Hand-over note after the visit to the toy buyer

The customer sells large play vehicles and wants a motorised toy mining dump truck with a tipping bed, for children from three years. It needs working headlamps and engine noise. They plan on 100,000 a year.

What they need:
- A child starts it forwards or backwards with a thumb. A parent can switch it off, and it stays off.
- With the bed down it fits a shelf space 420 mm long, 330 mm wide and 260 mm high.
- Mass with batteries is 2 kg at most, so that a child can carry it.
- It carries 55 N of dry sand and still drives. Empty, on a hard floor, it runs at 0.15 to 0.4 m/s.
- The child can empty the bed. If that is done by hand, the empty bed needs 10 N at most, stays up until pushed down, and a full one can be emptied with one hand while the truck stays on its wheels.
- Children will hold the wheels while it drives, and push it by hand at up to 1 m/s, switched on or off. Neither may damage it.
- It takes a 60 N shove from a child's hand, and the toy standard's 90 N pull on anything that can be gripped.
- Gaps beside driven wheels are under 5 mm or at least 12 mm, as the toy standard asks, so that no finger is caught.
- It runs on AA cells to IEC LR6 (at most 14.5 mm across and 50.5 mm long), behind a cover that opens only with a tool and loses no loose parts.
- It is used indoors and in dry sand, up to 40 °C. Rain is excluded.

The maker is an ordinary toy factory: plastics moulding of several kinds, die casting, presswork, printing and assembly lines. It has the usual suppliers of formed and turned metal, rubber, springs, textiles, electronics and catalogue parts.

**Design reasoning**

**What the truck has to survive**

The worst loads come from children. I design for a 70 N hand and 65 N of sand in the bed, above the 60 N and 55 N asked, and for the 90 N pull. With 55 N of sand and 20 N of truck, the wheels carry 75 N. If rolling resistance is 5% of that, driving needs 3.8 N at the tread, or 0.24 N m on wheels of 65 mm radius.

**Decisions**

1. **The bed is tipped by hand.** A full load lies about 100 mm ahead of the hinge, so lifting it takes 55 × 0.1 = 5.5 N m. The drive's clutch slips near 0.7 N m, so a powered lift would need a second, much stronger drive. A hand at the canopy has a lever of about 270 mm.

2. **The hinge lies 37 mm behind the rear axle.** At 65 degrees the bed's rear lip then stands about 28 mm behind the rear tyres. With the hinge above the axle, that would be about 7 mm, which leaves the sand little room to clear the wheels. The price is that a heavy bed, while it is tipped, bears on the hinge behind the axle and lifts the nose. On the rear wheels alone, one hand could tip no more than an estimated 25 N of load. Two small wheels under the chassis's tail therefore touch the floor 50 mm behind the rear axle and 13 mm behind the hinge. About them the truck without its bed, some 14 N lying 170 mm ahead, holds the nose down with 14 × 0.17 = 2.4 N m. Apart from the detent's resistance, a hand starts to lift the full bed with about 22 N. If it pushes square to its lever, at most half of that ever bears tailward on the hinge, 124 mm up: 11 × 0.124 = 1.4 N m. Sand sliding over the lip, 43 mm behind the tail wheels, pulls with an estimated 1.1 N m, but by then the hand hardly pushes. This has still to be tried one-handed, on the floor and in sand, for the full 55 N; the tail wheels add mass, and drag in sand.

3. **The bed's floor rises 11 degrees to an open tail.** Sand stays in while driving. Tipped 65 degrees, the floor slopes down at 54 degrees and needs no tailgate. The bed is PP with 2.3 mm walls, and its canopy covers the cab.

4. **Stops and detent sit under the bed.** Two lugs turn in 4.2 mm slots, too narrow for a finger, and their heels meet ribs below the deck. A 70 N hand puts 70 × 270 / (2 × 34.5) = 274 N on each heel, about 8 MPa on its face. A ridge on a tongue of the ABS deck holds the bed down and up. The tongue is 2.2 mm thick and bends 1.4 mm at 22.3 mm from its root: a strain of 3 × 2.2 × 1.4 / (2 × 22.3²) = 0.9%.

5. **Three cells feed a size 260 motor.** They give 4.5 V, the motor's upper limit; four would give 6 V. Two would leave 3 V, with a third less stall torque and little in hand for the controller when the motor starts. The cells lie across the chassis, ahead of the rear axle.

6. **A spur gear train drives the front axle.** A worm would be shorter, but a self-locking one would skid or break when the truck is pushed. Three 4:1 stages and one of 4.5:1 give 288:1. The motor turns at 9,400 rpm on 3 V, so about 14,100 rpm on 4.5 V. That is 49 rpm at the wheels, or 0.33 m/s unloaded. The gearbox ends 124 mm behind the front axle, and the cells begin at 133 mm.

7. **A clutch protects the gears.** Without losses, the stalled motor could put 10.3 mN m × 288 = 3 N m on the axle. Eight face teeth with 30 degree flanks are held by a spring that gives about 39 N as they ride over. At a friction of 0.2 the flanks alone hold 39 × 0.0115 × tan 41.3° = 0.39 N m. Friction on the ring's keys, the clip and the axle raises this to an estimated 0.65 N m.

8. **The buttons only signal a controller.** The motor draws 2.7 A stalled on 3 V, too much for a carbon contact. The stack starts the truck forwards and a ribbed button backwards; each presses a silicone dome through 1.5 mm. A slide switch with its own detent cuts the power. Pushed at 1 m/s, the motor turns at about 42,000 rpm and generates some 13 V, so the board carries a 5.6 V clamp diode across the controller's supply. While it conducts, the clutch's 0.65 N m leaves the motor 2.3 mN m. At 3.05 mN m/A, from 3 V at 9,400 rpm, that is 0.75 A: 4.2 W for a diode rated 5 W. With the clutch at its stiffest it is 6.8 W, which is too much: before release the board needs a stronger clamp, or the clutch a lower upper limit of torque. With the power on, the cells hold the supply near 4.5 V and would take this current before the clamp diode does, but alkaline cells must not be charged. Before release, the board therefore needs a Schottky diode in the cells' lead as well; the model lacks it. It drops some 0.4 V, which leaves 0.33 × 4.1 / 4.5 = 0.30 m/s unloaded. The program doesn't model the controller.

9. **Wheels are PP with a TPE band.** A solid rubber tyre would be heavier. The band is stretched 1.6% onto its seat and stands above the lugs, so it meets the floor first. Ribs on the seat key into it.

10. **The shells part at axle height.** The chassis and body close round the axle bushes, so the axles drop in from above. Four screws from below hold the shells together.

**Making 100,000 a year**

- **Body, chassis, bumper, bed:** injection moulded, with side slides or pins for the cross holes; the chassis has only those for the tail wheels' pins, as its axle seats are open above; ABS, except the PP bed. They need draft and even walls; the bosses of body and chassis are cored.
- **Cab, glazing, grille, controls, hub inserts, battery door, speaker clamp:** moulded ABS, with open backs and hidden gates.
- **Lenses:** moulded translucent orange PS.
- **Wheels:** moulded PP; two slides form the band's channel, so the keying ribs stand only where the slides can leave them.
- **Tail wheels:** moulded PP, parted at half their width.
- **Bands:** moulded TPE, on a core that forms the grooves.
- **Gear case and cover:** moulded ABS; the cores set the shaft centres.
- **Gears, clutch ring and hub, bushes:** moulded acetal.
- **Domes:** silicone, pressed over bought carbon pills.
- **Axles and hinge pin:** cold-formed C10C wire, zinc plated; knurls and grooves are rolled.
- **Battery contacts:** blanked spring steel, nickel plated.
- **Springs:** coiled with closed ends.
- **Circuit board:** etched and machine placed.
- **Bought:** motor, switch, speaker, LEDs, clamp diode, cells, gear shafts, tail wheels' pins, carbon pills, clips, pin cap, brass insert, captive door screw and 20 thread-forming screws.

**Order of assembly**

1. Fit the insert, contacts, speaker, clamp and bumper to the chassis, and pin the tail wheels between their lugs.
2. Press the clutch hub on the front axle and clip it. Add spring, ring and output gear from the other end, and clip them.
3. Put axle, motor, shafts and gears in the gear case; grease, close and screw it.
4. Lay the gearbox and both axles with their bushes in the chassis.
5. Fit glazing, cab, grille with lamps, buttons and board to the body.
6. Solder the wires, close the shells and drive the four body screws.
7. Pin the bed.
8. Fit the bands and press on the wheels by their hubs. Only then snap in the hub inserts, which would cover the hubs.
9. Insert the cells, swing the door in on its tabs, drive its screw and test.

**Check against the brief**

| Target | Verdict |
|---|---|
| Thumb start, lasting off switch | Switch met, by its own detent; the two buttons need the controller's program, to be tested |
| Headlamps, engine noise | Two LEDs and a speaker are drawn; the controller that drives them isn't in the model yet; to be tested |
| 420 × 330 × 260 mm | Met: about 374 × 295 × 233 |
| 2 kg | Estimated 1.9 kg with cells of 23 g each; to be weighed |
| 55 N of sand, still driving | To be tested with the tail wheels, in sand too; the bed holds an estimated 4 litres heaped |
| 0.15 to 0.4 m/s empty | 0.33 calculated without load, 0.30 with the Schottky diode; to be tested on the floor |
| Empty bed lifts with 10 N | Estimated 4 to 6 N; to be tested |
| Bed stays up | Held by the detent; to be tested |
| One hand empties a full bed | Tail wheels hold the nose down, by 2.4 N m against 1.4; to be tested, on the floor and in sand |
| Held wheels, pushing at 1 m/s | Clutch and clamp diode provided, but the stiffest clutch overloads this diode; the Schottky diode that keeps a push from charging the cells is not yet modelled; to be tested |
| 60 N shove, 90 N pull | To be tested |
| Gaps under 5 or at least 12 mm | Under 5 mm as drawn, but not yet shown for moulded parts: 4.8 mm at the lining plus 0.2 mm of play leaves no tolerance, see below; to be tried with rods |
| AA cells, tool-only cover, no loose parts | Cover met, by its captive screw. Cells of 14.5 × 50.5 mm have 56.3 mm between the contacts, but only 14.6 mm between the bay's roof and the door's ribs; these ribs must be lowered to allow for tolerance |
| Dry sand, 40 °C | To be tested; the gearbox is closed but not sealed |

**Gaps beside the front wheels**

- The fender lining is under 5 mm from the front treads, and the bed and the bumper's wings are over 12 mm away. The lamps' rear ears are about 10 mm away, the bumper's flange round the grille just under 12 mm and its hooks 9 mm. Where the nose narrows, the gap grows to about 8 mm. The clutch limits the pinch but would not make these gaps comply. So body and chassis carry the lining on down the wheels' front, from the nose's sides outward, to 28 mm above the floor. This part stands about 2 mm from the bands and at most 67.2 − 62.6 = 4.6 mm from the tread between the lugs. At its foot the chassis is 4.4 mm from the wheel's inner side, so as drawn no finger reaches these places. End play of the axle can add 0.5 mm at the foot, and play in the bushes 0.2 mm at the lining. Before release, lining and chassis must therefore come closer to the wheels, by at least the moulding tolerance. Every gap has still to be tried with 5 and 12 mm rods; sand may jam there.

**Weak spots I accept**

- Clutch torque depends on grease: an estimated 0.43 to 1.07 N m for friction between 0.12 and 0.28. I accept the upper end only with a stronger clamp on the board.
- The door screw has only 4.5 mm of thread in its insert, 1.5 diameters where I would like two.
- The tail wheels are only 24 mm across, so they can catch on edges that the large wheels roll over.

design.py (build123d, millimetres) builds the pieces and their assembly, and ends with product, the parts list, where each made piece names the folder of its shop programs. Its other words: bodies: what moves as one, the first standing still; joins: how the copies of a body hold; joints: a tree, each at 0 in the pose drawn; holds_by: the pair that keeps a setting, or hand, or load; stops: copies that meet at the end of a range; couples: gears, screws, belts and cables; followers: pushed along until they touch; rolls: how it runs on the floor; springs: their two ends; cables: drawn only; order: each copy with the way it comes from, and how far; show: about six seconds of the product at work; along: threaded on before the wire is fixed; bends: pressed aside as the other moves; limbs: a latch, tab or flap that bends as part of its piece; carries: the load of its use; yearly: how many are made in a year; spec: the ratings, loads, sizes and flows of such a product; turn: leaves its place by turning. Part 1 of 2:

FILE: design.py
"""Motorised toy mining dump truck. The big shells have their origin on the floor under the front axle; y runs to the tail."""
from functools import cache
from math import acos, asin, cos, degrees, hypot, pi, radians, sin, tan

from build123d import *


WALL, DRAFT, LEAST_DRAFT = 2.2, 1, 0.6
SCREW_D, SCREW_L, PILOT, CLEAR, BOSS, PILOT_L = 2.9, 9.5, 2.3, 3.4, 6, 8.5  # thread-forming screws

# Wheels, as radius and height above the band's middle
WHEEL_R, TRACK, SEAT_R, BAND_W, LUGS = 65, 172, 62, 21.5, 20
WHEELBASE = 195
BAND_STRETCH, BAND_KEYS, BAND_KEY_H, BAND_KEY_END = 1, 12, 1.5, 8
TYRE = [(62.6, -27), (62.9, -BAND_W / 2), (SEAT_R, -BAND_W / 2), (SEAT_R, BAND_W / 2), (60.5, 26), (57.5, 29.5), (50, 31), (36, 31)]
TYRE_INSIDE = [(35.3, 28.9), (49.8, 28.9), (56.4, 27.6), (58.5, 25.1), (59.8, 11), (60.2, -27)]
OUTER_LUG = [(61, BAND_W / 2), (64.3, BAND_W / 2), (63, 26.5), (61, 29.3), (58.5, 30), (58, 33), (56.5, 34), (49.5, 34), (47, 30.5), (57, 28.5), (59.5, 25.5)]
INNER_LUG = [(61, -BAND_W / 2), (64.2, -BAND_W / 2), (63.7, -27), (61, -27)]
LUG_CORE = [(55, 13), (59.7, 13), (59.5, 25.5), (56.2, 28.8), (55.8, 31.8), (50.5, 31.8), (48.5, 28)]
LUG_W, LUG_TAPER, WHEEL_TURN = 12.6, 3.5, (2, 10)
DISH_R, DISH_LEDGE, DISH_FLOOR, HUB_D, SPOKES = 33, 24, 14, 11, 6
BARB, BARB_Z, BARB_W = 0.7, DISH_LEDGE + 2.1, 8
AXLE_D, AXLE_L, AXLE_GRIP, KNURL_BITE, PLAY = 6, 176, 28, 0.2, 0.25
WHEEL_KNURL_D, HUB_KNURL_D = 5.5, 6.4  # over the crests: every bore passes clear over the wheels' knurls
AXLE_END = [(AXLE_D / 2, AXLE_L / 2 - AXLE_GRIP - 1.5), (WHEEL_KNURL_D / 2, AXLE_L / 2 - AXLE_GRIP - 1), (WHEEL_KNURL_D / 2, AXLE_L / 2 - 0.5), (WHEEL_KNURL_D / 2 - 0.5, AXLE_L / 2), (0, AXLE_L / 2)]
AXLE_START = [(r, -z) for r, z in reversed(AXLE_END)]
REAR_AXLE = AXLE_START + AXLE_END
AXLE_KNURLS = [sorted((s * (AXLE_L / 2 - 1), s * (AXLE_L / 2 - AXLE_GRIP + 1))) for s in (-1, 1)]
HUB_INSERT = [(0, 3), (9, 3), (11, -3), (24, -3), (28, 1.85), (DISH_R - 0.1, 1.85), (DISH_R - 0.1, 0.5), (DISH_R - 0.6, 0), (29, 0), (25, -5), (9.5, -5), (7.5, 1), (0, 1)]
BUSH_D, BUSH_L, BUSH_FLANGE_D, BUSH_FLANGE, BUSH_SEAT = 10, 4.5, 14, 1.5, 10.1

# Chassis and body; they part at the height of the axles
HALF, NOSE, SPLIT = 57, -74, WHEEL_R
TAIL, FLOOR, DECK, WELL_TOP, LIP = 257, 26, 102, 88, 2
PLAN = [(46, NOSE), (HALF, -52), (HALF, TAIL - 6), (HALF - 6, TAIL)]
RAKE, NOSE_KNEE, NOSE_BLEND, LEDGE, HOOD, HOOD_REAR = 5, 68, 3.5, 139, 149, 33
LID = [(47, -63.5), (55.6, -50), (55.6, HOOD_REAR - 0.8)]
LID_BOW, HOOD_CORNER, SHOULDER = 3.5, (43.5, -42, HOOD), (56, -42, 143.3)
FACETS = [(HOOD_CORNER, (0, -42, HOOD), (0, -67, 141.5)), (HOOD_CORNER, SHOULDER, (49, 30, HOOD)), (HOOD_CORNER, (47, -63.5, 142.2), SHOULDER)]
FENDER_X, FENDER_TOP = 82, 135
FENDER = [(-58, 113.3), (-40, FENDER_TOP), (26, FENDER_TOP), (32, 128), (29.5, 125.7), (23.5, 131), (10, 131), (-35, 105.7)]
ARCH_R, ARCH_WALL = 67.3, 1.6  # the fender's lining keeps under 5 from the tread, so that no finger enters
GUARD_R, GUARD_T, GUARD_X = ARCH_R - 0.2, 2.1, 66  # and so does its continuation down the wheel's front
FENDER_CORE = [(-53.5, 115), (-39, 133), (-19, 133), (-19, 115)]
TREAD_AT, TREAD_SIZE, TREAD_PITCH = (70, -7), (17, 62), 4
WELLS = [(s * x, y) for s in (-1, 1) for x, y in ((43, 46), (33, 228))]
BODY_SCREW_Z = WELL_TOP - WALL
TAIL_WHEEL_AT, TAIL_WHEEL_R, TAIL_WHEEL_W, TAIL_LUG = (45, TAIL - 12), 12, 13, (3, 10)  # they hold the nose down while the bed is tipped

# Cab and hood controls
CAB_X, CAB_W, CAB_FRONT, CAB_REAR, GLASS_REAR, GLASS_TOP, ROOF_Z, ROOF_RISE = 15, 47.5, -35, 27, 2, 170, 175.3, 5.5
CAB_SCREWS = [(CAB_X, -18), (CAB_X, 12)]
CAB_GATE_RELIEF, GLASS_GATE, GATE_TAB = (5, 1.6), (9, CAB_FRONT + 4.5), (4, 5, 1.3)
STACK_AT, STACK_D, STACK_FOOT_D, STACK_STEP, STACK_TOP, STACK_SLANT, STACK_TURN, COLLAR = (-33, 11), 26, 30.4, 155.5, 179.5, 30, -14, 3.3
BUTTON_AT, BUTTON_SIZE, BUTTON_TOP, GRIP_RIBS, GRIP_PITCH = (-27.5, -24.5), (20, 24), 151.5, 6, 3.1
KNOB_AT, KNOB_D, KNOB_TOP, POCKET_SIZE, POCKET_FLOOR = (-48.3, -20), 6.5, 147.5, (11.5, 31), 140.5
KNOB_FLANGE, KNOB_Z = (8.6, 17, 1.2), POCKET_FLOOR - 2.5
GUIDE_END, FLANGE_T, STROKE, DOME_H, DOME_D, DOME_TOP_D = 135, 1.5, 1.5, 5, 12, 5.8
PRELOAD, OVERTRAVEL, DOME_VENT, PILL_D, PILL_T = 0.2, 0.8, 0.3, 3, 0.5
PILL_Z, DOME_PEGS, PEG_HOLE = STROKE + PRELOAD - OVERTRAVEL, (-5.1, 5.1), 1.5
PEG_HOLES = [(x, y + peg) for x, y in (STACK_AT, BUTTON_AT) for peg in DOME_PEGS]
BOARD_TOP, BOARD_T, BOARD_X, BOARD_Y = 126, 1.6, (-53.5, 22), (-45, 29.5)
BOARD_SCREWS = [(-45, -40.5), (-49, 25.8), (0, -40.5), (0, 25.8)]
SWITCH_AT, SWITCH_BODY, SWITCH_LEVER, SWITCH_TRAVEL, SWITCH_PINS = (KNOB_AT[0], KNOB_AT[1] + 2), (6.9, 12.7, 8), (3, 4, 4), 4, (-4.7, 0, 4.7)
WIRE_PADS = {"battery": (12, 17), "motor": (-2.3, 4), "speaker": (12, -10), "right lamp": (12, -24), "left lamp": (12, -34)}
WIRE_PITCH = 4.6
DIODE_AT, DIODE_SIZE = (5, 11), (4.6, 3.6, 2.3)

# Grille, on the raked nose: across, up the face, and out of it
FACE = Plane((0, NOSE, NOSE_KNEE), x_dir=(1, 0, 0), z_dir=(0, -cos(radians(RAKE)), sin(radians(RAKE))))
FRAME = [(0, 67.7), (45, 63.5), (49, 18), (50.3, -19.5), (0, -22)]
WINDOW = [(0, 60.7), (39, 57.3), (42.6, 20), (44, -8.5), (0, -10.6)]
FRAME_H, MESH_H, COMB_DEPTH, BAR_H, BAR_W, BAR_PITCH, BAR_MID, COMB_PITCH = 13, 9.8, 0.8, 11.2, 8.4, 16.8, 26, 6.35
LAMP = [(46.5, 16.8), (62.3, 19.8), (62.3, 61.5), (43, 62.7)]
LAMP_H, LENS_AT, LENS_SIZE, LENS_H = 11.5, (53.9, 42.8), (10.4, 31.3), 12.3
LED_D, LED_SEAT = 3, 6
GRILLE_SCREWS = [(s * 24, BAR_MID - BAR_PITCH / 2) for s in (-1, 1)]

# Bumper, as across and height
BUMPER_Y, BUMPER_DEPTH, CREASE_X, SWEEP, NOTCH_GAP = -90, 6.5, 66.5, 8, 0.6
BUMPER = [(63.7, 16.3), (103.2, 36.2), (103.2, 73), (100.9, 74.8), (CREASE_X, 76.5)]
RIVETS = [(60, 71.3), (71.5, 70.6), (97.6, 68.7), (98.2, 40.6), (72.2, 26.8), (61, 22)]
PANEL = [(69, 65.8), (92.7, 65.3), (92.7, 47.3), (74, 32.3), (69, 32.3)]
PLATE_AT, PLATE_SIZE = (37, 26.8), (32, 11.8)
BUMPER_SCREWS, SHELF_T, BUMPER_RIBS = [(s * 30, -64) for s in (-1, 1)], 2.4, (38, 50, 62)
HOOK, HOOK_Z = [(47.5, -76), (52.7, -76), (52.7, -70.3), (48.3, -70.3), (47.5, -71.9)], (58, 74)  # in plan, behind the grille's side

# Bed
BED_WALL, BED_FRONT, BED_LIP, LIP_H, BED_BELT, FLOOR_RISE = 2.3, 59, 2.8, 3, 189, 11  # it stays over 13 from all four wheels
BED_SECTION = [(106.3, 118.5), (106.5, 126.4), (142.9, 135.5), (144.8, 243.3)]
CANOPY = [(103.2, -30), (144.7, 38)]
BROW, RIDGE, TOP_FALL, RIB_H = 215.1, 230.6, 6.3, 2.2
BROW_BEAD = [(-2, 0), (1.7, 0), (2.5, 1), (2.5, 2.2), (1.5, 2.9), (-2, 2.9)]
CANOPY_PAD = [(55, -26), (76.5, 41), (84, 54)]
CANOPY_RIBS = [[(68.5, -26), (81.5, -26), (103, 41), (110.5, 54), (96.5, 54), (89, 41)],
               [(95.5, -26), (103.2, -26), (119.7, 2), (130.3, 41), (137.3, 54), (124, 54), (116.5, 41)]]
GUSSETS = [(83.5, 134), (136.7, 141)]
BED_TAIL, TAIL_LEAN, SIDE_RIBS, FLOOR_RIBS, FLOOR_RIB_H = 283, 20, range(90, 241, 50), range(105, 226, 30), 14
HINGE, TIP, LUG_X, LUG_T, EAR_X, EAR_T, PIN_D = (232, 124), 65, 45, 4, 49, 3.6, 6
LUG_R, HEEL_R, STOP_ANGLE, SLOT_W = 27, 42, -35, 4.2  # each lug is round and fills a slot; its heel meets a stop under the deck
TONGUE_SIZE, TONGUE_SLIT, CAM_R, CAM_T, CATCH, CATCH_FLANK = (44, 25), 1.5, 21.2, 3, 1.4, 50  # the detent
TONGUE_ROOT = TAIL - 2.7
PIN_SEAT = EAR_X + EAR_T / 2
PIN_L = 2 * PIN_SEAT + 4.5
PIN_PROFILE = [(0, -PIN_L), (PIN_D / 2 - 0.6, -PIN_L), (PIN_D / 2, 0.6 - PIN_L), (PIN_D / 2, 0), (5, 0), (5, 1.4), (4.4, 2), (0, 2)]

# Drive: the gearbox has the axle on z and its shafts in a row along x
MODULE, PINION_Z, WHEEL_Z, OUTPUT_Z, SHIFT, BACKLASH = 0.8, 12, 48, 54, 0.3, 0.12
GEAR_W, PINION_W, GEAR_STEP, GEAR_BORE, SHAFT_D, SHAFT_L, END_PLAY = 5, 7.5, 6.5, 3.2, 3, 20, 0.2
CENTRES, OUTPUT_CENTRES = MODULE * (PINION_Z + WHEEL_Z) / 2, MODULE * (PINION_Z + OUTPUT_Z) / 2
OUTPUT_AT, OUTPUT_W, CLIP_AT, CLIP_GROOVE = -4, 6, 6, (5, 0.75)
GEARS = [(OUTPUT_CENTRES + k * CENTRES, 0, OUTPUT_AT + PINION_W + k * GEAR_STEP) for k in (2, 1, 0)]
MOTOR_AT = (OUTPUT_CENTRES + 3 * CENTRES, 0, 14)
MOTOR_D, MOTOR_L, MOTOR_SHAFT_D, MOTOR_SHAFT_L, MOTOR_TAIL_D, MOTOR_PEG, MOTOR_TAG = 23.8, 26.9, 2, 8.6, 8.5, 6.45, 9.25  # size 260
MOTOR_NOSE_D, MOTOR_NOSE_L = 19, 3.3
CASE_R, CASE_HALF, CASE_RIM, CASE_WALL, CASE_EAR = 25.8, 27, 10, 2.4, 2.2
CASE_SCREWS = [(x, s * (CASE_R + 4)) for x in (13, 85) for s in (-1, 1)]
DOGS, DOG_R, DOG_H, DOG_FLANK, RING_W = 8, (10, 13), 1.5, 30, 3.5  # with the spring they slip at about 0.65 N m
GEAR_GATE, GATE_PAD_D = (DOG_R[1] + 3.5, 0), 2.6
SLEEVE_D, KEY_SIZE, HUB_GRIP, HUB_FLANGE = 10, (16, 2.6), 10, 2
CLUTCH_SPRING = {"wire": 1.6, "outer": 20.4, "active_coils": 3, "free_length": 22, "fitted_length": 11.5}
HUB_SEAT = OUTPUT_AT - RING_W - CLUTCH_SPRING["fitted_length"]
HUB_BACK = HUB_SEAT - HUB_FLANGE
HUB_KNURL = (HUB_BACK + 1, HUB_BACK + HUB_GRIP)
FRONT_AXLE = AXLE_START + [(AXLE_D / 2, HUB_KNURL[0] - 0.5), *[(HUB_KNURL_D / 2, z) for z in HUB_KNURL], (AXLE_D / 2, HUB_KNURL[1] + 0.5)] + AXLE_END
GROOVES = [(CLIP_AT, CLIP_AT + CLIP_GROOVE[1]), (HUB_BACK - CLIP_GROOVE[1], HUB_BACK)]  # the clips take the spring's thrust at both ends
GEARBOX = Plane((0, 0, SPLIT), x_dir=(0, 1, 0), z_dir=(1, 0, 0))

# Battery bay for three AA cells (IEC LR6, 14.5 x 50.5 at most), and the speaker
CELL_D, CELL_L, CELL_GAP, BAY_Y, DOOR_T, CONTACT_T, CONTACT_W, TANG_W = 14.3, 50.3, 15.5, 156, 2, 0.5, 7, 4
CELL_SPRING = {"wire": 0.5, "outer": 4.8, "active_coils": 5, "free_length": 10, "fitted_length": 6}
CONTACT_X = (CELL_L + CELL_SPRING["fitted_length"]) / 2
BAY_SIZE, BAY_H = (2 * (CONTACT_X + CONTACT_T), 3 * CELL_GAP), 15
BAY_ROOF = FLOOR + DOOR_T + BAY_H
CELL_Z = BAY_ROOF - CELL_D / 2
DOOR_SIZE, DOOR_TABS, TAB_Z, DOOR_SCREW_Y, INSERT_D, INSERT_L = (62, 64), (-16, 16), WALL + 0.25, BAY_Y + 29, 4, 5.7
DOOR_EDGE = BAY_Y - 30.5
DOOR_SCREW_L, NECK_D, NECK_L, CLIP_ROOM = 12, 2.3, 7.5, 7
INSERT_Z, NAIL_NOTCH = FLOOR + NECK_L - 0.2, (18, DOOR_EDGE + DOOR_SIZE[1])
SPEAKER_AT, SPEAKER_D, SPEAKER_RIM, CLAMP_SPAN, CLAMP_H = (0, -48, FLOOR + WALL + 1), 28, 1.1, 39, 6.5

ON = (Align.CENTER, Align.CENTER, Align.MIN)
FRONT = Plane.XZ  # across and height, facing the viewer


def level(z):
    return Plane.XY.offset(z)


def both_sides(half):
    """A whole outline from its right half."""
    return half + [(-x, y) for x, y in reversed(half)]


def pad(plane, points, depth, taper=0, inset=0, mode=Mode.ADD):
    """Extrudes a polygon in the open part."""
    with BuildSketch(plane) as outline:
        Polygon(*points, align=None)
        if inset:
            offset(amount=-inset, kind=Kind.INTERSECTION)
    return extrude(outline.sketch, depth, dir=plane.z_dir, taper=taper, mode=mode)


def block(at, size, root, tip, taper=LEAST_DRAFT, corner=0, mode=Mode.ADD):
    """An upright block or rib that narrows from its root to its tip, with bevelled corners."""
    with BuildSketch(Plane((*at, root))) as outline:
        Rectangle(*size)
        if corner:
            chamfer(outline.vertices(), corner)
    extrude(outline.sketch, tip - root, taper=taper, mode=mode)


def posts(places, d, root, tip, taper=LEAST_DRAFT, mode=Mode.ADD):
    """Upright bosses or cored holes, d across at their tips."""
    high = abs(tip - root)
    with Locations(*[Location((*at[:2], root), (180 * (tip < root), 0, 0)) for at in places]):
        if taper:
            Cone(d / 2 + high * tan(radians(taper)), d / 2, high, align=ON, mode=mode)
        else:
            Cylinder(d / 2, high, align=ON, mode=mode)


def holes(places, d, mouth, floor):
    posts(places, d, mouth, floor, 0, Mode.SUBTRACT)


def turned(points, mode=Mode.ADD):
    """Revolves a profile of (radius, height) about z."""
    with BuildSketch(Plane.XZ) as profile:
        Polygon(*points, align=None)
    revolve(profile.sketch, Axis.Z, mode=mode)


def rivets(places, d=4):
    """Imitation rivet heads on the given planes."""
    with Locations(*places), Locations((0, 0, -0.4 * d)):
        Sphere(0.64 * d, arc_size1=30, align=None)


def slope(y, z, angle):
    """A plane that rises toward the tail."""
    return Plane((0, y, z), x_dir=(1, 0, 0), z_dir=(0, -sin(radians(angle)), cos(radians(angle))))


def cross_hole(y, z, d, reach=HALF + 1):
    with Locations((0, y, z)):
        Cylinder(d / 2, 2 * reach, rotation=(0, 90, 0), mode=Mode.SUBTRACT)


# ---------------------------------------------------------------- body and chassis

@cache
def body_form(inset):
    """The faceted hood and the rear deck, or with an inset the room under them."""
    with BuildPart() as lid:
        with BuildSketch(level(LEDGE - 6)):
            with BuildLine():
                Polyline(*both_sides(LID))
                ThreePointArc(LID[0], (0, LID[0][1] - LID_BOW), (-LID[0][0], LID[0][1]))
            make_face()
            if inset:
                offset(amount=-inset, kind=Kind.INTERSECTION)
        extrude(amount=HOOD - inset - LEDGE + 6, taper=DRAFT)
        for a, b, c in ([Vector(p) for p in facet] for facet in FACETS):
            facet = Plane(a, z_dir=(b - a).cross(c - a)).offset(-inset)
            split(bisect_by=facet, keep=Keep.BOTTOM)
            split(bisect_by=Plane((-facet.origin.X, facet.origin.Y, facet.origin.Z), z_dir=(-facet.z_dir.X, facet.z_dir.Y, facet.z_dir.Z)), keep=Keep.BOTTOM)
        if not inset:
            fillet(lid.edges().filter_by_position(Axis.Z, LEDGE - 5, HOOD), 1.5)
    with BuildPart() as form:
        pad(level(SPLIT), both_sides(PLAN), LEDGE - inset - SPLIT, LEAST_DRAFT, inset)
        rear = HOOD_REAR - inset
        pad(Plane.YZ.offset(-HALF), [(rear + 1, DECK - inset), (TAIL, DECK - inset), (TAIL, HOOD), (rear, HOOD)], 2 * HALF, mode=Mode.SUBTRACT)
        split(bisect_by=FACE.offset(-inset), keep=Keep.BOTTOM)
        fillet(form.edges().group_by(Axis.Z)[-1].sort_by(Axis.Y)[0], NOSE_BLEND - inset)
        add(lid.part)
    return form.part


def wheel_guard(low, high, reach):
    """Carries the right fender's lining on down the wheel's front, from the nose's side outward."""
    side = PLAN[0][0]
    with BuildPart() as guard:
        with BuildSketch(Plane.YZ.offset(side)):
            with Locations((0, SPLIT)):
                Circle(GUARD_R + GUARD_T)
                Circle(GUARD_R, mode=Mode.SUBTRACT)
            with Locations((-ARCH_R, (low + high) / 2)):
                Rectangle(ARCH_R, high - low, mode=Mode.INTERSECT)
        extrude(amount=reach - side, taper=LEAST_DRAFT)
    return guard.part

def fender():
    """The right fender with its tread plate, and the ear that closes the lamp from behind."""
    diamonds = [at * Rot(0, 0, 45 if k % 2 else -45) for k, at in enumerate(GridLocations(TREAD_PITCH * 0.9, TREAD_PITCH, 4, 15).local_locations)]
    root, width = Plane.YZ.offset(HALF - 5), FENDER_X - HALF + 5
    with BuildPart() as wing:
        pad(root, FENDER, width, LEAST_DRAFT)
        rim = wing.faces().sort_by(Axis.X)[-1].edges()
        chamfer([rim.sort_by(Axis.Y)[0], rim.sort_by(Axis.Z)[-1]], 1.2)
        with BuildSketch(root), Locations((0, SPLIT)):
            Circle(ARCH_R)
        extrude(amount=width, taper=-LEAST_DRAFT, mode=Mode.SUBTRACT)
        with BuildSketch(root.offset(width)):
            Polygon(*FENDER_CORE, align=None)
            with Locations((0, SPLIT)):
                Circle(ARCH_R + 0.3 + ARCH_WALL, mode=Mode.SUBTRACT)
        extrude(amount=-width, dir=root.z_dir, taper=LEAST_DRAFT, mode=Mode.SUBTRACT)
        block(TREAD_AT, TREAD_SIZE, FENDER_TOP - 1, FENDER_TOP + 0.3, 20, 1)
        with Locations((*TREAD_AT, FENDER_TOP + 0.3)), Locations(*diamonds):
            Box(3, 0.9, 0.6)
        add(wheel_guard(SPLIT + 0.3, FENDER[0][1] + 1, FENDER_X - 1))
        low, high = LAMP[1][1] + 0.5, LAMP[2][1] - 0.5
        ear = Plane(FACE.from_local_coords((44, 0, 0)), x_dir=FACE.y_dir, z_dir=(1, 0, 0))
        pad(ear, [(low, 1), (high, 1), (high, -WALL), (low, -WALL)], LAMP[1][0] - 44.5, LEAST_DRAFT)
        split(bisect_by=FACE, keep=Keep.BOTTOM)
    return wing.part


def hood_openings():
    """The guides of both buttons, and the knob's slot; they widen downward."""
    with BuildPart() as openings:
        posts([STACK_AT], STACK_FOOT_D + 0.15, GUIDE_END - 1, HOOD + COLLAR)
        block((STACK_AT[0] + STACK_FOOT_D / 2, STACK_AT[1]), (6, 3), GUIDE_END - 1, HOOD - WALL)
        block(BUTTON_AT, [size + 0.5 for size in BUTTON_SIZE], GUIDE_END - 1, HOOD, corner=2)
        with BuildSketch(Plane((*SWITCH_AT, POCKET_FLOOR))):
            SlotCenterToCenter(SWITCH_TRAVEL + 0.8, KNOB_D + 0.6, rotation=90)
        extrude(amount=-WALL - 1)
    return openings.part


def knob_pocket(wall=0):
    with BuildPart() as pocket:
        with BuildSketch(Plane((*SWITCH_AT, HOOD))):
            RectangleRounded(*[size + 2 * wall for size in POCKET_SIZE], 5 + wall)
        extrude(amount=POCKET_FLOOR - wall - HOOD, taper=5)
    return pocket.part


def from_hinge(r, angle):
    """A point seen from the side, so far from the hinge and turned from plumb toward the tail."""
    return HINGE[0] + r * sin(radians(angle)), HINGE[1] - r * cos(radians(angle))


def upright_plate(x, profile, root, tip, thick):
    """A drafted plate of one side profile, and its twin on the other side."""
    with BuildPart() as plate:
        extrude(Plane.YZ.offset(x) * profile, thick, both=True)
        block((x, HINGE[0] / 2), (thick, 2 * HINGE[0]), root, tip, mode=Mode.INTERSECT)
        if x:
            mirror(about=Plane.YZ)
    return plate.part


def lug_slots():
    """Slots in deck and tail wall for the bed's lugs, too narrow for a finger."""
    front = HINGE[0] - ((LUG_R + 1.3) ** 2 - (HINGE[1] - DECK) ** 2) ** 0.5
    with BuildPart() as slots:
        for s in (-1, 1):
            block((s * LUG_X, TAIL), (SLOT_W, 2 * (TAIL - front)), DECK, from_hinge(HEEL_R + 0.7, STOP_ANGLE + TIP)[1])
    return slots.part


def ridge():
    """The right half of the detent's ridge seen from the side, about the point under the hinge."""
    high = HINGE[1] - DECK - CAM_R + CATCH
    return [(0.3 + high / tan(radians(CATCH_FLANK)), 0), (0.3, high)]

def hinge_fittings():
    """The ears for the hinge pin, which run out on the tail wall, the ribs that stop the heels, and the detent's ridge."""
    y, z = HINGE
    with BuildSketch() as ear:
        Polygon((y - 38, DECK - 1), (TAIL - 1, DECK - 1), (y + 7, z + 8.5), (y - 6, z + 8.5), align=None)
        fillet(ear.vertices().group_by(Axis.Y)[-1], 6)
    with BuildSketch() as stop:
        Polygon(from_hinge(LUG_R + 0.5, STOP_ANGLE), from_hinge(HEEL_R + 1, STOP_ANGLE), (y - 32, DECK - 13), (y - 60, DECK - 1), align=None)
    with BuildPart() as fittings:
        add(upright_plate(EAR_X, ear.sketch, DECK - 1, z + 9, EAR_T))
        add(upright_plate(LUG_X, stop.sketch, DECK, DECK - 14, 3.2))
        pad(Plane((-4, y, DECK), x_dir=(0, 1, 0), z_dir=(1, 0, 0)), both_sides(ridge()), 8)
    return fittings.part


def make_body():
    under = HOOD - WALL
    with BuildPart() as inside:
        add(knob_pocket(2))
        add(body_form(1), mode=Mode.INTERSECT)
    with BuildPart() as wings:
        add(fender())
        add(body_form(1), mode=Mode.SUBTRACT)
    with BuildPart() as body:
        add(body_form(0))
        add(body_form(WALL), mode=Mode.SUBTRACT)
        pad(level(SPLIT), both_sides(PLAN), LIP + 0.3, inset=1.1, mode=Mode.SUBTRACT)  # rebate for the chassis's lip
        block((CAB_X, (CAB_FRONT + CAB_REAR) / 2), (CAB_W + 3.6, CAB_REAR - CAB_FRONT + 3.6), HOOD - 1, HOOD + 2, 5, 2.5)  # plinth
        block((CAB_X, (CAB_FRONT + CAB_REAR) / 2), (CAB_W + 0.3, CAB_REAR - CAB_FRONT + 0.3), HOOD + 2, HOOD, corner=2, mode=Mode.SUBTRACT)
        block((CAB_X, CAB_REAR), CAB_GATE_RELIEF, HOOD + 2, HOOD, mode=Mode.SUBTRACT)  # room for the stub of the cab's gate
        posts([STACK_AT], STACK_FOOT_D + 3.2, under - 1.5, HOOD + COLLAR, 10)  # collar
        posts([STACK_AT], STACK_FOOT_D + 4.4, under - 1.5, GUIDE_END)
        block(BUTTON_AT, [size + 4 for size in BUTTON_SIZE], under + 1, GUIDE_END, corner=2.5)
        add(inside.part)
        add([knob_pocket(), hood_openings()], mode=Mode.SUBTRACT)
        holes(CAB_SCREWS, CLEAR, HOOD, under)
        posts(BOARD_SCREWS, BOSS - 0.2, under - 1, BOARD_TOP)
        posts(BOARD_SCREWS[1:], BOSS + 0.2, under + 1, under - 1)
        posts(BOARD_SCREWS, PILOT - 0.3, BOARD_TOP, under - 1, mode=Mode.SUBTRACT)
        posts(WELLS, BOSS, DECK - 1, WELL_TOP)
        posts(WELLS, PILOT - 0.15, WELL_TOP, DECK - WALL, mode=Mode.SUBTRACT)
        block((0, 54), (1.6, 36), DECK - 1, SPLIT + CASE_R)  # holds the gearbox down
        add(hinge_fittings())
        add(lug_slots(), mode=Mode.SUBTRACT)
        cross_hole(*HINGE, PIN_D + 0.2)
        with BuildSketch(Plane((0, TONGUE_ROOT, DECK))):  # frees the detent's tongue on three sides
            Rectangle(TONGUE_SIZE[0] + 2 * TONGUE_SLIT, TONGUE_SIZE[1] + TONGUE_SLIT, align=(Align.CENTER, Align.MAX))
            Rectangle(*TONGUE_SIZE, align=(Align.CENTER, Align.MAX), mode=Mode.SUBTRACT)
        extrude(amount=-WALL, mode=Mode.SUBTRACT)
        for y in (0, WHEELBASE):
            cross_hole(y, SPLIT, BUSH_SEAT)
        add(nose_holes(), mode=Mode.SUBTRACT)
        add([wings.part, wings.part.mirror(Plane.YZ)])
    return body.part


def nose_holes(reach=7):
    """Two holes for the grille's screws and one for the lamps' wires."""
    with BuildPart() as pins:
        for at, d in [*[(at, CLEAR + 0.3) for at in GRILLE_SCREWS], ((0, LENS_AT[1]), 8)]:
            with Locations(FACE.from_local_coords((*at, -WALL / 2)) + (0, 2.5, 0)):
                Cylinder(d / 2, reach, rotation=(90, 0, 0), align=ON)
    return pins.part


def screw_wells():
    with BuildPart() as wells:
        posts(WELLS, 7, FLOOR, BODY_SCREW_Z)
    return wells.part


def battery_bay():
    """The room for cells and door, open to the floor."""
    with BuildPart() as bay:
        block((0, DOOR_EDGE + DOOR_SIZE[1] / 2), [size + 0.5 for size in DOOR_SIZE], FLOOR, FLOOR + DOOR_T, DRAFT)
        block((0, BAY_Y), [size + 2 * BAY_H * tan(radians(LEAST_DRAFT)) for size in BAY_SIZE], FLOOR + DOOR_T, BAY_ROOF)
        posts([(0, DOOR_SCREW_Y)], CLIP_ROOM, FLOOR + DOOR_T, INSERT_Z)  # room for the captive screw to back out
        block(NAIL_NOTCH, (12, 8), FLOOR, FLOOR + DOOR_T + 1, DRAFT)  # lets a nail under the door's edge
        for k in (-1, 0, 1):  # ribs beside each plus contact keep a reversed cell off it
            for side in (-1, 1):
                block(((CONTACT_X + 0.4) * (1 if k else -1), BAY_Y + k * CELL_GAP + side * 5.2), (2.4, 1.6), BAY_ROOF, CELL_Z - 3, mode=Mode.SUBTRACT)
    return bay.part


def make_chassis():
    inner = FLOOR + WALL
    x, y, seat = SPEAKER_AT
    clamp_screws = [(x + s * CLAMP_SPAN / 2, y) for s in (-1, 1)]
    guard = wheel_guard(FLOOR + 2, SPLIT - 0.3, GUARD_X)
    with BuildPart() as chassis:
        pad(level(SPLIT), both_sides(PLAN), FLOOR - SPLIT, LEAST_DRAFT)
        chamfer(chassis.edges().group_by(Axis.Z)[0], 1)
        add([guard, guard.mirror(Plane.YZ)])
        pad(level(SPLIT), both_sides(PLAN), LIP, inset=1.35)
        pad(level(SPLIT + LIP), both_sides(PLAN), inner - SPLIT - LIP, LEAST_DRAFT, WALL + 0.2, Mode.SUBTRACT)
        for y_axle in (0, WHEELBASE):
            cross_hole(y_axle, SPLIT, BUSH_SEAT)
            block((0, y_axle), (2 * HALF, BUSH_SEAT), SPLIT, SPLIT + LIP, 0, mode=Mode.SUBTRACT)
        posts(WELLS, 7 + 3.6, inner, WELL_TOP)  # screw wells and all that follows
        add(screw_wells(), mode=Mode.SUBTRACT)
        holes(WELLS, CLEAR, WELL_TOP, BODY_SCREW_Z)
        for y_rib in (32, 68):  # saddles for the gearbox
            block((0, y_rib), (2 * CASE_HALF + 10, 1.8), inner, SPLIT - CASE_R + 6)
            block((0, y_rib), (2 * CASE_HALF + 0.4, 4), SPLIT - CASE_R + 6, SPLIT - CASE_R, mode=Mode.SUBTRACT)
        for s in (-1, 1):  # keep the gearbox's bushes in their seats
            block((s * (CASE_HALF + BUSH_FLANGE + 0.9), 0), (2, 12), inner, SPLIT - AXLE_D / 2 - 0.5)
        block((0, DOOR_EDGE + DOOR_SIZE[1] / 2), [size + 4.5 for size in DOOR_SIZE], inner, FLOOR + DOOR_T + 2)
        block((0, BAY_Y), [size + 4.4 for size in BAY_SIZE], inner, BAY_ROOF + 2)
        block(NAIL_NOTCH, (16, 12), inner, FLOOR + DOOR_T + 3)
        posts([(0, DOOR_SCREW_Y)], CLIP_ROOM + 4, inner, INSERT_Z + 2)
        posts([(0, DOOR_SCREW_Y)], 2 * INSERT_D, inner, INSERT_Z + INSERT_L + 1.3)
        add(battery_bay(), mode=Mode.SUBTRACT)
        holes([(0, DOOR_SCREW_Y)], INSERT_D, FLOOR, INSERT_Z + INSERT_L + 1.3)  # for an M3 heat-set insert
        for x_tab in DOOR_TABS:
            block((x_tab, DOOR_EDGE + 0.5), (9, 9), FLOOR + DOOR_T + 2, inner, 0, mode=Mode.SUBTRACT)
            block((x_tab, DOOR_EDGE + 2.5), (9, 5), inner, FLOOR, 0, mode=Mode.SUBTRACT)
        with BuildSketch(level(BAY_ROOF)):  # slots for the contacts' tangs
            with Locations((0, BAY_Y)), GridLocations(2 * CONTACT_X + CONTACT_T, CELL_GAP, 2, 3):
                Rectangle(CONTACT_T, TANG_W)
        extrude(amount=2, mode=Mode.SUBTRACT)
        posts([SPEAKER_AT], SPEAKER_D + 3, inner, seat + 1)
        holes([SPEAKER_AT], SPEAKER_D + 0.3, seat + 1, seat)
        holes([SPEAKER_AT], SPEAKER_D - 4, seat, inner)
        with BuildSketch(Plane((x, y, FLOOR))):  # vents
            with GridLocations(4, 0, 5, 1):
                SlotOverall(16, 2.2, rotation=90)
        extrude(amount=WALL, mode=Mode.SUBTRACT)
        posts(clamp_screws, BOSS, inner, seat + SPEAKER_RIM + CLAMP_H)
        holes(clamp_screws, PILOT, seat + SPEAKER_RIM + CLAMP_H, inner)
        posts(BUMPER_SCREWS, BOSS, inner, FLOOR + PILOT_L)
        holes(BUMPER_SCREWS, PILOT, FLOOR, FLOOR + PILOT_L)
        for s in (-1, 1):  # lugs for the tail wheels' pins
            for side in (-1, 1):
                block((s * (TAIL_WHEEL_AT[0] + side * (SHAFT_L - TAIL_LUG[0]) / 2), TAIL_WHEEL_AT[1]), TAIL_LUG, FLOOR + 1, TAIL_WHEEL_R - 5)
        cross_hole(TAIL_WHEEL_AT[1], TAIL_WHEEL_R, SHAFT_D - 0.05)
    return chassis.part


def make_battery_door():
    """Its origin is the middle of its outer front edge."""
    with BuildPart() as door:
        block((0, DOOR_SIZE[1] / 2), DOOR_SIZE, 0, DOOR_T, DRAFT)
        for x in DOOR_TABS:
            pad(Plane.YZ.offset(x - 4), [(3, DOOR_T), (2.5, 4), (-3, 4), (-3, TAB_Z), (0.1, TAB_Z), (0.1, DOOR_T)], 8)
        for k in (-1, 1):  # ribs under the cells
            block((k * 14, BAY_Y - DOOR_EDGE), (1.2, BAY_SIZE[1] - 4), DOOR_T, DOOR_T + 0.4)
        holes([(0, DOOR_SCREW_Y - DOOR_EDGE)], CLEAR, 0, DOOR_T)
    return door.part


def contact_leg():
    """One cell's plate; y runs up from the cell's axis, and its barbed tang passes the bay's roof."""
    roof, leg, tang = CELL_D / 2, CONTACT_W / 2, TANG_W / 2
    with BuildPart() as plate:
        pad(Plane.XY, both_sides([(leg, 0.3 - roof), (leg, roof), (tang - 0.1, roof), (tang - 0.1, roof + 0.5), (tang + 0.2, roof + 0.5), (tang + 0.2, roof + 1), (tang - 0.3, roof + 3), (tang - 0.3, roof + 6.2)]), CONTACT_T)
    return plate.part


def make_end_contact():
    with BuildPart() as contact:
        add(contact_leg())
        holes([(0, CELL_D / 2 + 4.4)], 1.2, 0, CONTACT_T)
    return contact.part


def make_bridge_contact():
    with BuildPart() as contact:
        with GridLocations(CELL_GAP, 0, 2, 1):
            add(contact_leg())
        block((0, 1.8 - CELL_D / 2), (CELL_GAP, 3), 0, CONTACT_T, 0)
    return contact.part


def coil(wire, outer, fitted_length, **_):
    with BuildPart() as spring:
        Cylinder(outer / 2, fitted_length, align=ON)
        Cylinder(outer / 2 - wire, fitted_length, align=ON, mode=Mode.SUBTRACT)
    return spring.part


def make_cell_spring():
    return coil(**CELL_SPRING)


def make_speaker_clamp():
    ears = [(s * CLAMP_SPAN / 2, 0) for s in (-1, 1)]
    with BuildPart() as clamp:  # a ring on the speaker's rim
        with BuildSketch(level(CLAMP_H)):
            SlotCenterToCenter(CLAMP_SPAN, 8)
            Circle(SPEAKER_D / 2 + 0.5)
        extrude(amount=2)
        posts([(0, 0)], SPEAKER_D - 0.2, CLAMP_H, 0)
        posts([(0, 0)], SPEAKER_D - 3.6, 0, CLAMP_H + 2, mode=Mode.SUBTRACT)
        holes(ears, CLEAR, CLAMP_H, CLAMP_H + 2)
    return clamp.part


# ---------------------------------------------------------------- cab and controls

def cab_form(inset):
    """Cab and glazing as one block, standing on z = 0."""
    half, roof = CAB_W / 2 - inset, ROOF_Z - HOOD - inset
    with BuildPart() as form:
        block((0, (CAB_FRONT + CAB_REAR) / 2), (2 * half, CAB_REAR - CAB_FRONT - 2 * inset), 0, roof + 8, DRAFT, 2 - inset / 2)
        split(bisect_by=slope(CAB_FRONT + 4, roof, ROOF_RISE), keep=Keep.BOTTOM)
        split(bisect_by=visor().offset(-inset), keep=Keep.BOTTOM)
    return form.part


def visor():
    return slope(CAB_FRONT + 0.4, GLASS_TOP - HOOD + 1.3, 48)


def window_band():
    with BuildPart() as band:
        pad(Plane.YZ.offset(-CAB_W), [(CAB_FRONT - 5, 0), (GLASS_REAR + 2, 0), (GLASS_REAR, GLASS_TOP - HOOD), (CAB_FRONT - 5, GLASS_TOP - HOOD)], 2 * CAB_W)
    return band.part


def make_cab():
    screws = [(x - CAB_X, y) for x, y in CAB_SCREWS]
    roof = slope(CAB_FRONT + 4, ROOF_Z - HOOD, ROOF_RISE)
    with BuildPart() as panes:
        add(window_band())
        block((0, (CAB_FRONT + CAB_REAR) / 2), (CAB_W - 5.2, CAB_REAR - CAB_FRONT - 5.2), GLASS_TOP - HOOD, 0, mode=Mode.SUBTRACT)
    with BuildPart() as ribs:  # back the panes
        for at, size in ((screws[0], (CAB_W, 1.7)), ((0, GLASS_REAR - 3), (CAB_W, 1.7)), ((0, CAB_FRONT + 8), (1.7, 18))):
            block(at, size, 32, 2)
        add(cab_form(1), mode=Mode.INTERSECT)
        add(panes.part, mode=Mode.SUBTRACT)
    with BuildPart() as cab:
        add(cab_form(0))
        chamfer(cab.faces().sort_by(Axis.Z)[-1].edges().sort_by(SortBy.LENGTH)[-2:], 1.5)
        add([cab_form(2), window_band()], mode=Mode.SUBTRACT)
        add(ribs.part)
        rivets([visor().location * Pos(x, 2.6) for x in (-18, 0, 18)], 3)
        rivets([roof.location * Pos(s * 20.3, y) for s in (-1, 1) for y in (8, 28, 48)], 2.4)
        for x, y in screws:
            top = ROOF_Z - HOOD - 1 + (y - CAB_FRONT - 4) * tan(radians(ROOF_RISE))
            posts([(x, y)], BOSS - 0.2, top, 0)
            posts([(x, y)], PILOT - 0.4, 0, top - 1.5, mode=Mode.SUBTRACT)
    return cab.part


def make_glazing():
    with BuildPart() as glazing:
        add(cab_form(0))
        add(cab_form(2), mode=Mode.SUBTRACT)
        add(window_band(), mode=Mode.INTERSECT)
        block(GLASS_GATE, GATE_TAB[:2], GLASS_TOP - HOOD - GATE_TAB[2], GLASS_TOP - HOOD)  # takes the gate, in the cab's hollow
    return glazing.part


def stem(size, top):
    """Crossed ribs that seat on a contact dome; their feet meet the board at the end of the stroke."""
    seat, feet = BOARD_TOP + DOME_H - PRELOAD - GUIDE_END, BOARD_TOP + STROKE - GUIDE_END
    thick = 1.1 + 2 * (top - feet) * tan(radians(LEAST_DRAFT))
    block((0, 0), (size[0], thick), top, feet)
    block((0, 0), (thick, size[1]), top, feet)
    turned([(0, feet), (DOME_D / 2 + 1, feet), (DOME_D / 2 + 0.8, seat), (0, seat)], Mode.SUBTRACT)
    turned([(DOME_D / 2 + 2.2, feet), (STACK_D, feet), (STACK_D, -FLANGE_T), (STACK_FOOT_D / 2 - 1, -FLANGE_T)], Mode.SUBTRACT)


def make_stack():
    """The go button. Its origin is on its axis, at the top of its flange."""
    foot, barrel, step, top = STACK_FOOT_D / 2, STACK_D / 2, STACK_STEP - GUIDE_END, STACK_TOP - GUIDE_END
    slant = Plane((barrel, 0, top), z_dir=(-sin(radians(STACK_SLANT)), 0, cos(radians(STACK_SLANT))))
    slant = Plane(Rot(0, 0, STACK_TURN) * slant.location)
    with BuildPart() as room:
        turned([(0, -FLANGE_T), (foot - 1.9, -FLANGE_T), (foot - 2.15, step - 1), (barrel - 1.8, step + 2), (barrel - 2.2, top), (0, top)])
        split(bisect_by=slant.offset(-2), keep=Keep.BOTTOM)
    with BuildPart() as stack:
        turned([(0, -FLANGE_T), (foot + 1.6, -FLANGE_T), (foot + 1.6, 0), (foot, 0), (foot - 0.22, step), (barrel + 0.8, step + 2.4), (barrel + 0.1, step + 2.8), (barrel - 0.2, top), (0, top)])
        block((foot, 0), (2.1, 2.4), 0, 2.5)  # key
        add(room.part, mode=Mode.SUBTRACT)
        stem([STACK_D - 2.2] * 2, top)
        stem([STACK_D + 1.6] * 2, step + 2)
        split(bisect_by=slant, keep=Keep.BOTTOM)
        fillet(stack.faces().sort_by(Axis(slant.origin, slant.z_dir))[-1].edges(), 0.5)
    return stack.part

def make_button():
    """The reverse button. Its origin is on its axis, at the top of its flange."""
    top, knee = BUTTON_TOP - GUIDE_END, HOOD - GUIDE_END + 0.3
    with BuildPart() as button:
        block((0, 0), [size + 3 for size in BUTTON_SIZE], -FLANGE_T, 0, corner=2.5)
        block((0, 0), BUTTON_SIZE, 0, knee, corner=2)
        extrude(button.faces().sort_by(Axis.Z)[-1], top - knee, taper=40)
        with Locations((0, 0, top)), GridLocations(0, GRIP_PITCH, 1, GRIP_RIBS):
            Box(BUTTON_SIZE[0] - 6.5, GRIP_PITCH / 2, 0.7, align=ON)
        block((0, 0), [size - 4 for size in BUTTON_SIZE], -FLANGE_T, top - 2, corner=1, mode=Mode.SUBTRACT)
        stem([size - 3 for size in BUTTON_SIZE], top - 1.8)
    return button.part


def make_knob():
    """The power knob. Its origin is on its axis, under the pocket's floor."""
    top, lever_top = KNOB_TOP - KNOB_Z, BOARD_TOP + SWITCH_BODY[2] + SWITCH_LEVER[2] - KNOB_Z
    with BuildPart() as knob:
        posts([(0, 0)], KNOB_D, 0, top)
        fillet(knob.edges().sort_by(Axis.Z)[-1], KNOB_D / 2 - 0.1)
        block((0, 0), KNOB_FLANGE[:2], -KNOB_FLANGE[2], 0, corner=2)  # covers the slot
        block((0, 0), (6, 7), -KNOB_FLANGE[2], lever_top - 3.4)
        block((0, 0), [size + 0.2 for size in SWITCH_LEVER[:2]], lever_top - 3.4, lever_top, 0, mode=Mode.SUBTRACT)
        posts([(0, 0)], 2.5, lever_top, top - 2.5, mode=Mode.SUBTRACT)
    return knob.part


def make_dome():
    foot, top, pill = DOME_D / 2, DOME_TOP_D / 2, PILL_Z + PILL_T
    with BuildPart() as dome:  # foot, thin web and plunger, in insulating silicone
        turned([(foot, 0), (foot, 1.2), (4.7, 1.2), (top, 3.4), (top, DOME_H), (0, DOME_H), (0, pill), (1.7, pill), (1.9, 3), (2.4, 3), (4.1, 0.9), (4.2, 0)])
        block((0, 0), (DOME_D + 1, 1.5), 0, DOME_VENT, 0, mode=Mode.SUBTRACT)  # vents
        posts([(0, y) for y in DOME_PEGS], PEG_HOLE + 0.1, 0, -BOARD_T - 0.4, 0)  # pegs that grip in the board
    return dome.part


def make_pill():
    with BuildPart() as pill:  # bought and moulded onto the dome's plunger
        posts([(0, 0)], PILL_D, PILL_Z, PILL_Z + PILL_T, 0)
    return pill.part


def make_board():
    with BuildPart() as board:
        with BuildSketch(), Locations((sum(BOARD_X) / 2, sum(BOARD_Y) / 2)):
            Rectangle(BOARD_X[1] - BOARD_X[0], BOARD_Y[1] - BOARD_Y[0])
        extrude(amount=BOARD_T)
        holes(BOARD_SCREWS, 3.2, 0, BOARD_T)
        holes(PEG_HOLES, PEG_HOLE, 0, BOARD_T)
        holes([(SWITCH_AT[0], SWITCH_AT[1] + y) for y in SWITCH_PINS], 1.6, 0, BOARD_T)
    return board.part


# ---------------------------------------------------------------- grille and bumper

def bowed(points, corner, inset=0):
    """A rounded outline of four arcs, from the top's middle, corner, side, corner and the bottom's middle."""
    top, a, side, b, bottom = [(x - inset * i, y - inset * j) for (x, y), (i, j) in zip(points, ((0, 1), (1, 1), (1, 0), (1, -1), (0, -1)))]
    left = [(-x, y) for x, y in (a, side, b)]
    with BuildSketch() as outline:
        with BuildLine():
            for arc in ((a, top, left[0]), left, (left[2], bottom, b), (b, side, a)):
                ThreePointArc(*arc)
        make_face()
        fillet(outline.vertices(), corner - inset)
    return outline.sketch


def frame_outline(inset=0):
    return bowed(FRAME, 9, inset)


def grille_room(into=0):
    """The hollow back with the windows for the lenses, reaching so far into the walls."""
    with BuildPart() as room:
        pad(Plane.XY, LAMP, LAMP_H - 2 + into, DRAFT, 1.6 - into)
        block(LENS_AT, [size + 0.5 + into for size in LENS_SIZE], LAMP_H - 2, LAMP_H)
        block((LAMP[0][0], LENS_AT[1]), (8, 8), 0, 5)  # lets the lamp's wires through
        mirror(about=Plane.YZ)
        extrude(frame_outline(2 - into), LAMP_H - 2 + into, taper=DRAFT)
        extrude(bowed(WINDOW, 4, into - 1.6).moved(Pos(0, 0, MESH_H - 2.5 + into)), FRAME_H, mode=Mode.SUBTRACT)
    return room.part

def make_grille():
    with BuildPart() as lamp:
        pad(Plane.XY, LAMP, LAMP_H, DRAFT)
        fillet(lamp.faces().sort_by(Axis.Z)[-1].edges() + lamp.edges().group_by(Axis.Z)[1], 1)
    with BuildPart() as cell:
        pad(level(MESH_H - COMB_DEPTH), both_sides([(1.9, -2.8), (3.8, 0), (1.9, 2.8)]), COMB_DEPTH)
    with BuildPart() as mesh:
        with Locations(*[(i * COMB_PITCH, BAR_MID - BAR_PITCH + (j + i % 2 / 2) * COMB_PITCH) for i in range(-7, 8) for j in range(-3, 9)]):
            add(cell.part)  # honeycomb
        block((0, BAR_MID), (110, 90), MESH_H, FRAME_H + 1, 0)
        with BuildSketch(level(MESH_H - 1)):  # bars
            with Locations((0, BAR_MID)), GridLocations(0, BAR_PITCH, 1, 4):
                Rectangle(100, BAR_W + 0.6)
        extrude(amount=BAR_H - MESH_H + 1, taper=10, mode=Mode.SUBTRACT)
        extrude(bowed(WINDOW, 4).moved(Pos(0, 0, FRAME_H + 0.5)), -6, taper=DRAFT, mode=Mode.INTERSECT)
    with BuildPart() as grille:
        extrude(frame_outline(), FRAME_H, taper=DRAFT)
        fillet(grille.faces().sort_by(Axis.Z)[-1].edges(), 2.5)
        add([lamp.part, lamp.part.mirror(Plane.YZ)])
        add([mesh.part, grille_room()], mode=Mode.SUBTRACT)
        posts(GRILLE_SCREWS, BOSS, MESH_H - 2.5, 0)
        holes(GRILLE_SCREWS, PILOT, 0, PILOT_L)
    return grille.part


def make_lens():
    shoulder = LAMP_H - 2
    with BuildPart() as lens:
        block((0, 0), LENS_SIZE, shoulder - 1, LENS_H)
        chamfer(lens.faces().sort_by(Axis.Z)[-1].edges(), 0.8)
        block((0, 0), [size - 2.6 for size in LENS_SIZE], shoulder - 1, LENS_H - 1.4, mode=Mode.SUBTRACT)
        for s in (-1, 1):  # legs, trapped between lamp housing and body
            block((0, s * (LENS_SIZE[1] / 2 - 0.1)), (7, 2), shoulder, 0)
        posts([(0, 0)], LED_D + 2.4, LENS_H - 1.4, LED_SEAT)  # socket for a 3 mm LED
        holes([(0, 0)], LED_D + 0.1, LED_SEAT, LENS_H - 1.4)
    return lens.part


def bumper_notch(gap, start=0):
    """The grille's outline as the bumper sees it, open at the top, running back to the chassis."""
    with BuildPart() as notch:
        with BuildSketch(FRONT.offset(-BUMPER_Y - start)), Locations((0, FACE.from_local_coords((0, FRAME[-1][1], 0)).Z - FRAME[-1][1])):
            add(bowed([(0, 61), (FRAME[3][0], 60), (FRAME[3][0] + 0.2, 18), *FRAME[3:]], 9, -gap))
        extrude(amount=BUMPER_Y + start - NOSE - 0.15, taper=LEAST_DRAFT)
    return notch.part


def grille_seat():
    """The room that the bumper's hooks leave for the grille's back."""
    with BuildPart() as seat:
        pad(FACE.offset(-0.2), both_sides([(FRAME[3][0] + 0.5, z - NOSE_KNEE) for z in (HOOK_Z[0] - 1, HOOK_Z[1] + 1)]), 4)
    return seat.part


def behind_bumper():
    back, wide = BUMPER_Y + BUMPER_DEPTH, 100
    with BuildPart() as space:
        pad(level(-wide), both_sides([(CREASE_X, back), (CREASE_X + wide, back + wide * tan(radians(SWEEP))), (CREASE_X + wide, 0)]), 3 * wide)
    return space.part


def wing_plane():
    """The face of the right wing, swept back from the crease."""
    return Plane((CREASE_X, BUMPER_Y, 0), x_dir=(cos(radians(SWEEP)), sin(radians(SWEEP)), 0), z_dir=(sin(radians(SWEEP)), -cos(radians(SWEEP)), 0))


def bumper_form(inset):
    """The right half of the bumper's block, or with an inset of the room behind it."""
    with BuildPart() as form:
        pad(FRONT.offset(-NOSE), both_sides(BUMPER), NOSE - BUMPER_Y - inset, DRAFT, inset)
        split(bisect_by=wing_plane().offset(-inset), keep=Keep.BOTTOM)
        split(bisect_by=Plane.YZ)
    return form.part


def make_bumper():
    face, wing = FRONT.offset(-BUMPER_Y), wing_plane()
    on_wing = lambda x, z: ((x - CREASE_X) / cos(radians(SWEEP)), z)
    with BuildPart() as panel:  # sunk, and deepening outward
        pad(wing.offset(-1.6), [on_wing(*p) for p in PANEL], 2, -45, 1.6)
        split(bisect_by=Plane(wing.from_local_coords((5, 0, 0)), z_dir=wing.z_dir.rotate(Axis.Z, 4)))
    with BuildPart() as half:
        add(bumper_form(0))
        fillet(half.edges().filter_by(lambda e: e.bounding_box().max.Y < NOSE - 5 and e.center().X > 1), 1.2)
        add([behind_bumper(), bumper_form(WALL + 0.6), panel.part], mode=Mode.SUBTRACT)
        rivets([wing.location * Pos(*on_wing(x, z)) if x > CREASE_X else face.location * Pos(x, z) for x, z in RIVETS])
        with BuildSketch(face), Locations(PLATE_AT):
            chamfer(Rectangle(*PLATE_SIZE).vertices(), 2)
            RectangleRounded(PLATE_SIZE[0] - 3.6, PLATE_SIZE[1] - 3.6, 1, mode=Mode.SUBTRACT)
        extrude(amount=0.8)
    with BuildPart() as flange:  # runs round the grille, back to the chassis
        add(bumper_notch(NOTCH_GAP + 2, 1))
        split(bisect_by=slope(BUMPER_Y, BUMPER[-1][1] - 0.5, -6), keep=Keep.BOTTOM)
    with BuildPart() as ribs:  # stiffen the wings from behind
        for z in BUMPER_RIBS:
            pad(face.offset(-2), both_sides([(110, z - 0.85), (110, z + 0.85)]), BUMPER_Y + 2 - NOSE, LEAST_DRAFT)
        pad(level(0), both_sides([(CREASE_X, BUMPER_Y + 2), (101, BUMPER_Y + 6.9), (101, BUMPER_Y + 10.5), (59, BUMPER_Y + 11), (52, NOSE - 0.3)]), SPLIT, mode=Mode.INTERSECT)
    with BuildPart() as hooks:  # the grille comes down in front of them and holds the bumper's top
        pad(level(HOOK_Z[0]), HOOK, HOOK_Z[1] - HOOK_Z[0])
        mirror(about=Plane.YZ)
        add(grille_seat(), mode=Mode.SUBTRACT)
    with BuildPart() as bumper:
        add([half.part, half.part.mirror(Plane.YZ), flange.part, ribs.part])
        add(bumper_notch(NOTCH_GAP), mode=Mode.SUBTRACT)
        fillet(bumper.edges(Select.LAST).filter_by(lambda e: e.bounding_box().max.Y < BUMPER_Y + 0.01 and abs(e.center().X) < FRAME[3][0] + 2), 1.1)
        add(hooks.part)
        reach = BUMPER_SCREWS[0][1] + 7 - BUMPER_Y - 1  # shelf under the chassis
        rise = (reach - 7) * tan(radians(LEAST_DRAFT))
        pad(face.offset(-1), both_sides([(40, FLOOR - SHELF_T - rise), (40, FLOOR + rise - 0.08)]), -reach, LEAST_DRAFT)
        holes(BUMPER_SCREWS, CLEAR, FLOOR + 1, FLOOR - 4)
    return bumper.part


# ---------------------------------------------------------------- bed

def brow_plane():
    return slope(CANOPY[0][1] + 0.1, BED_BELT, 90 - LEAST_DRAFT)


def tail_plane():
    return slope(BED_TAIL, BED_SECTION[0][1] + (BED_TAIL - BED_FRONT) * tan(radians(FLOOR_RISE)), TAIL_LEAN - 90)
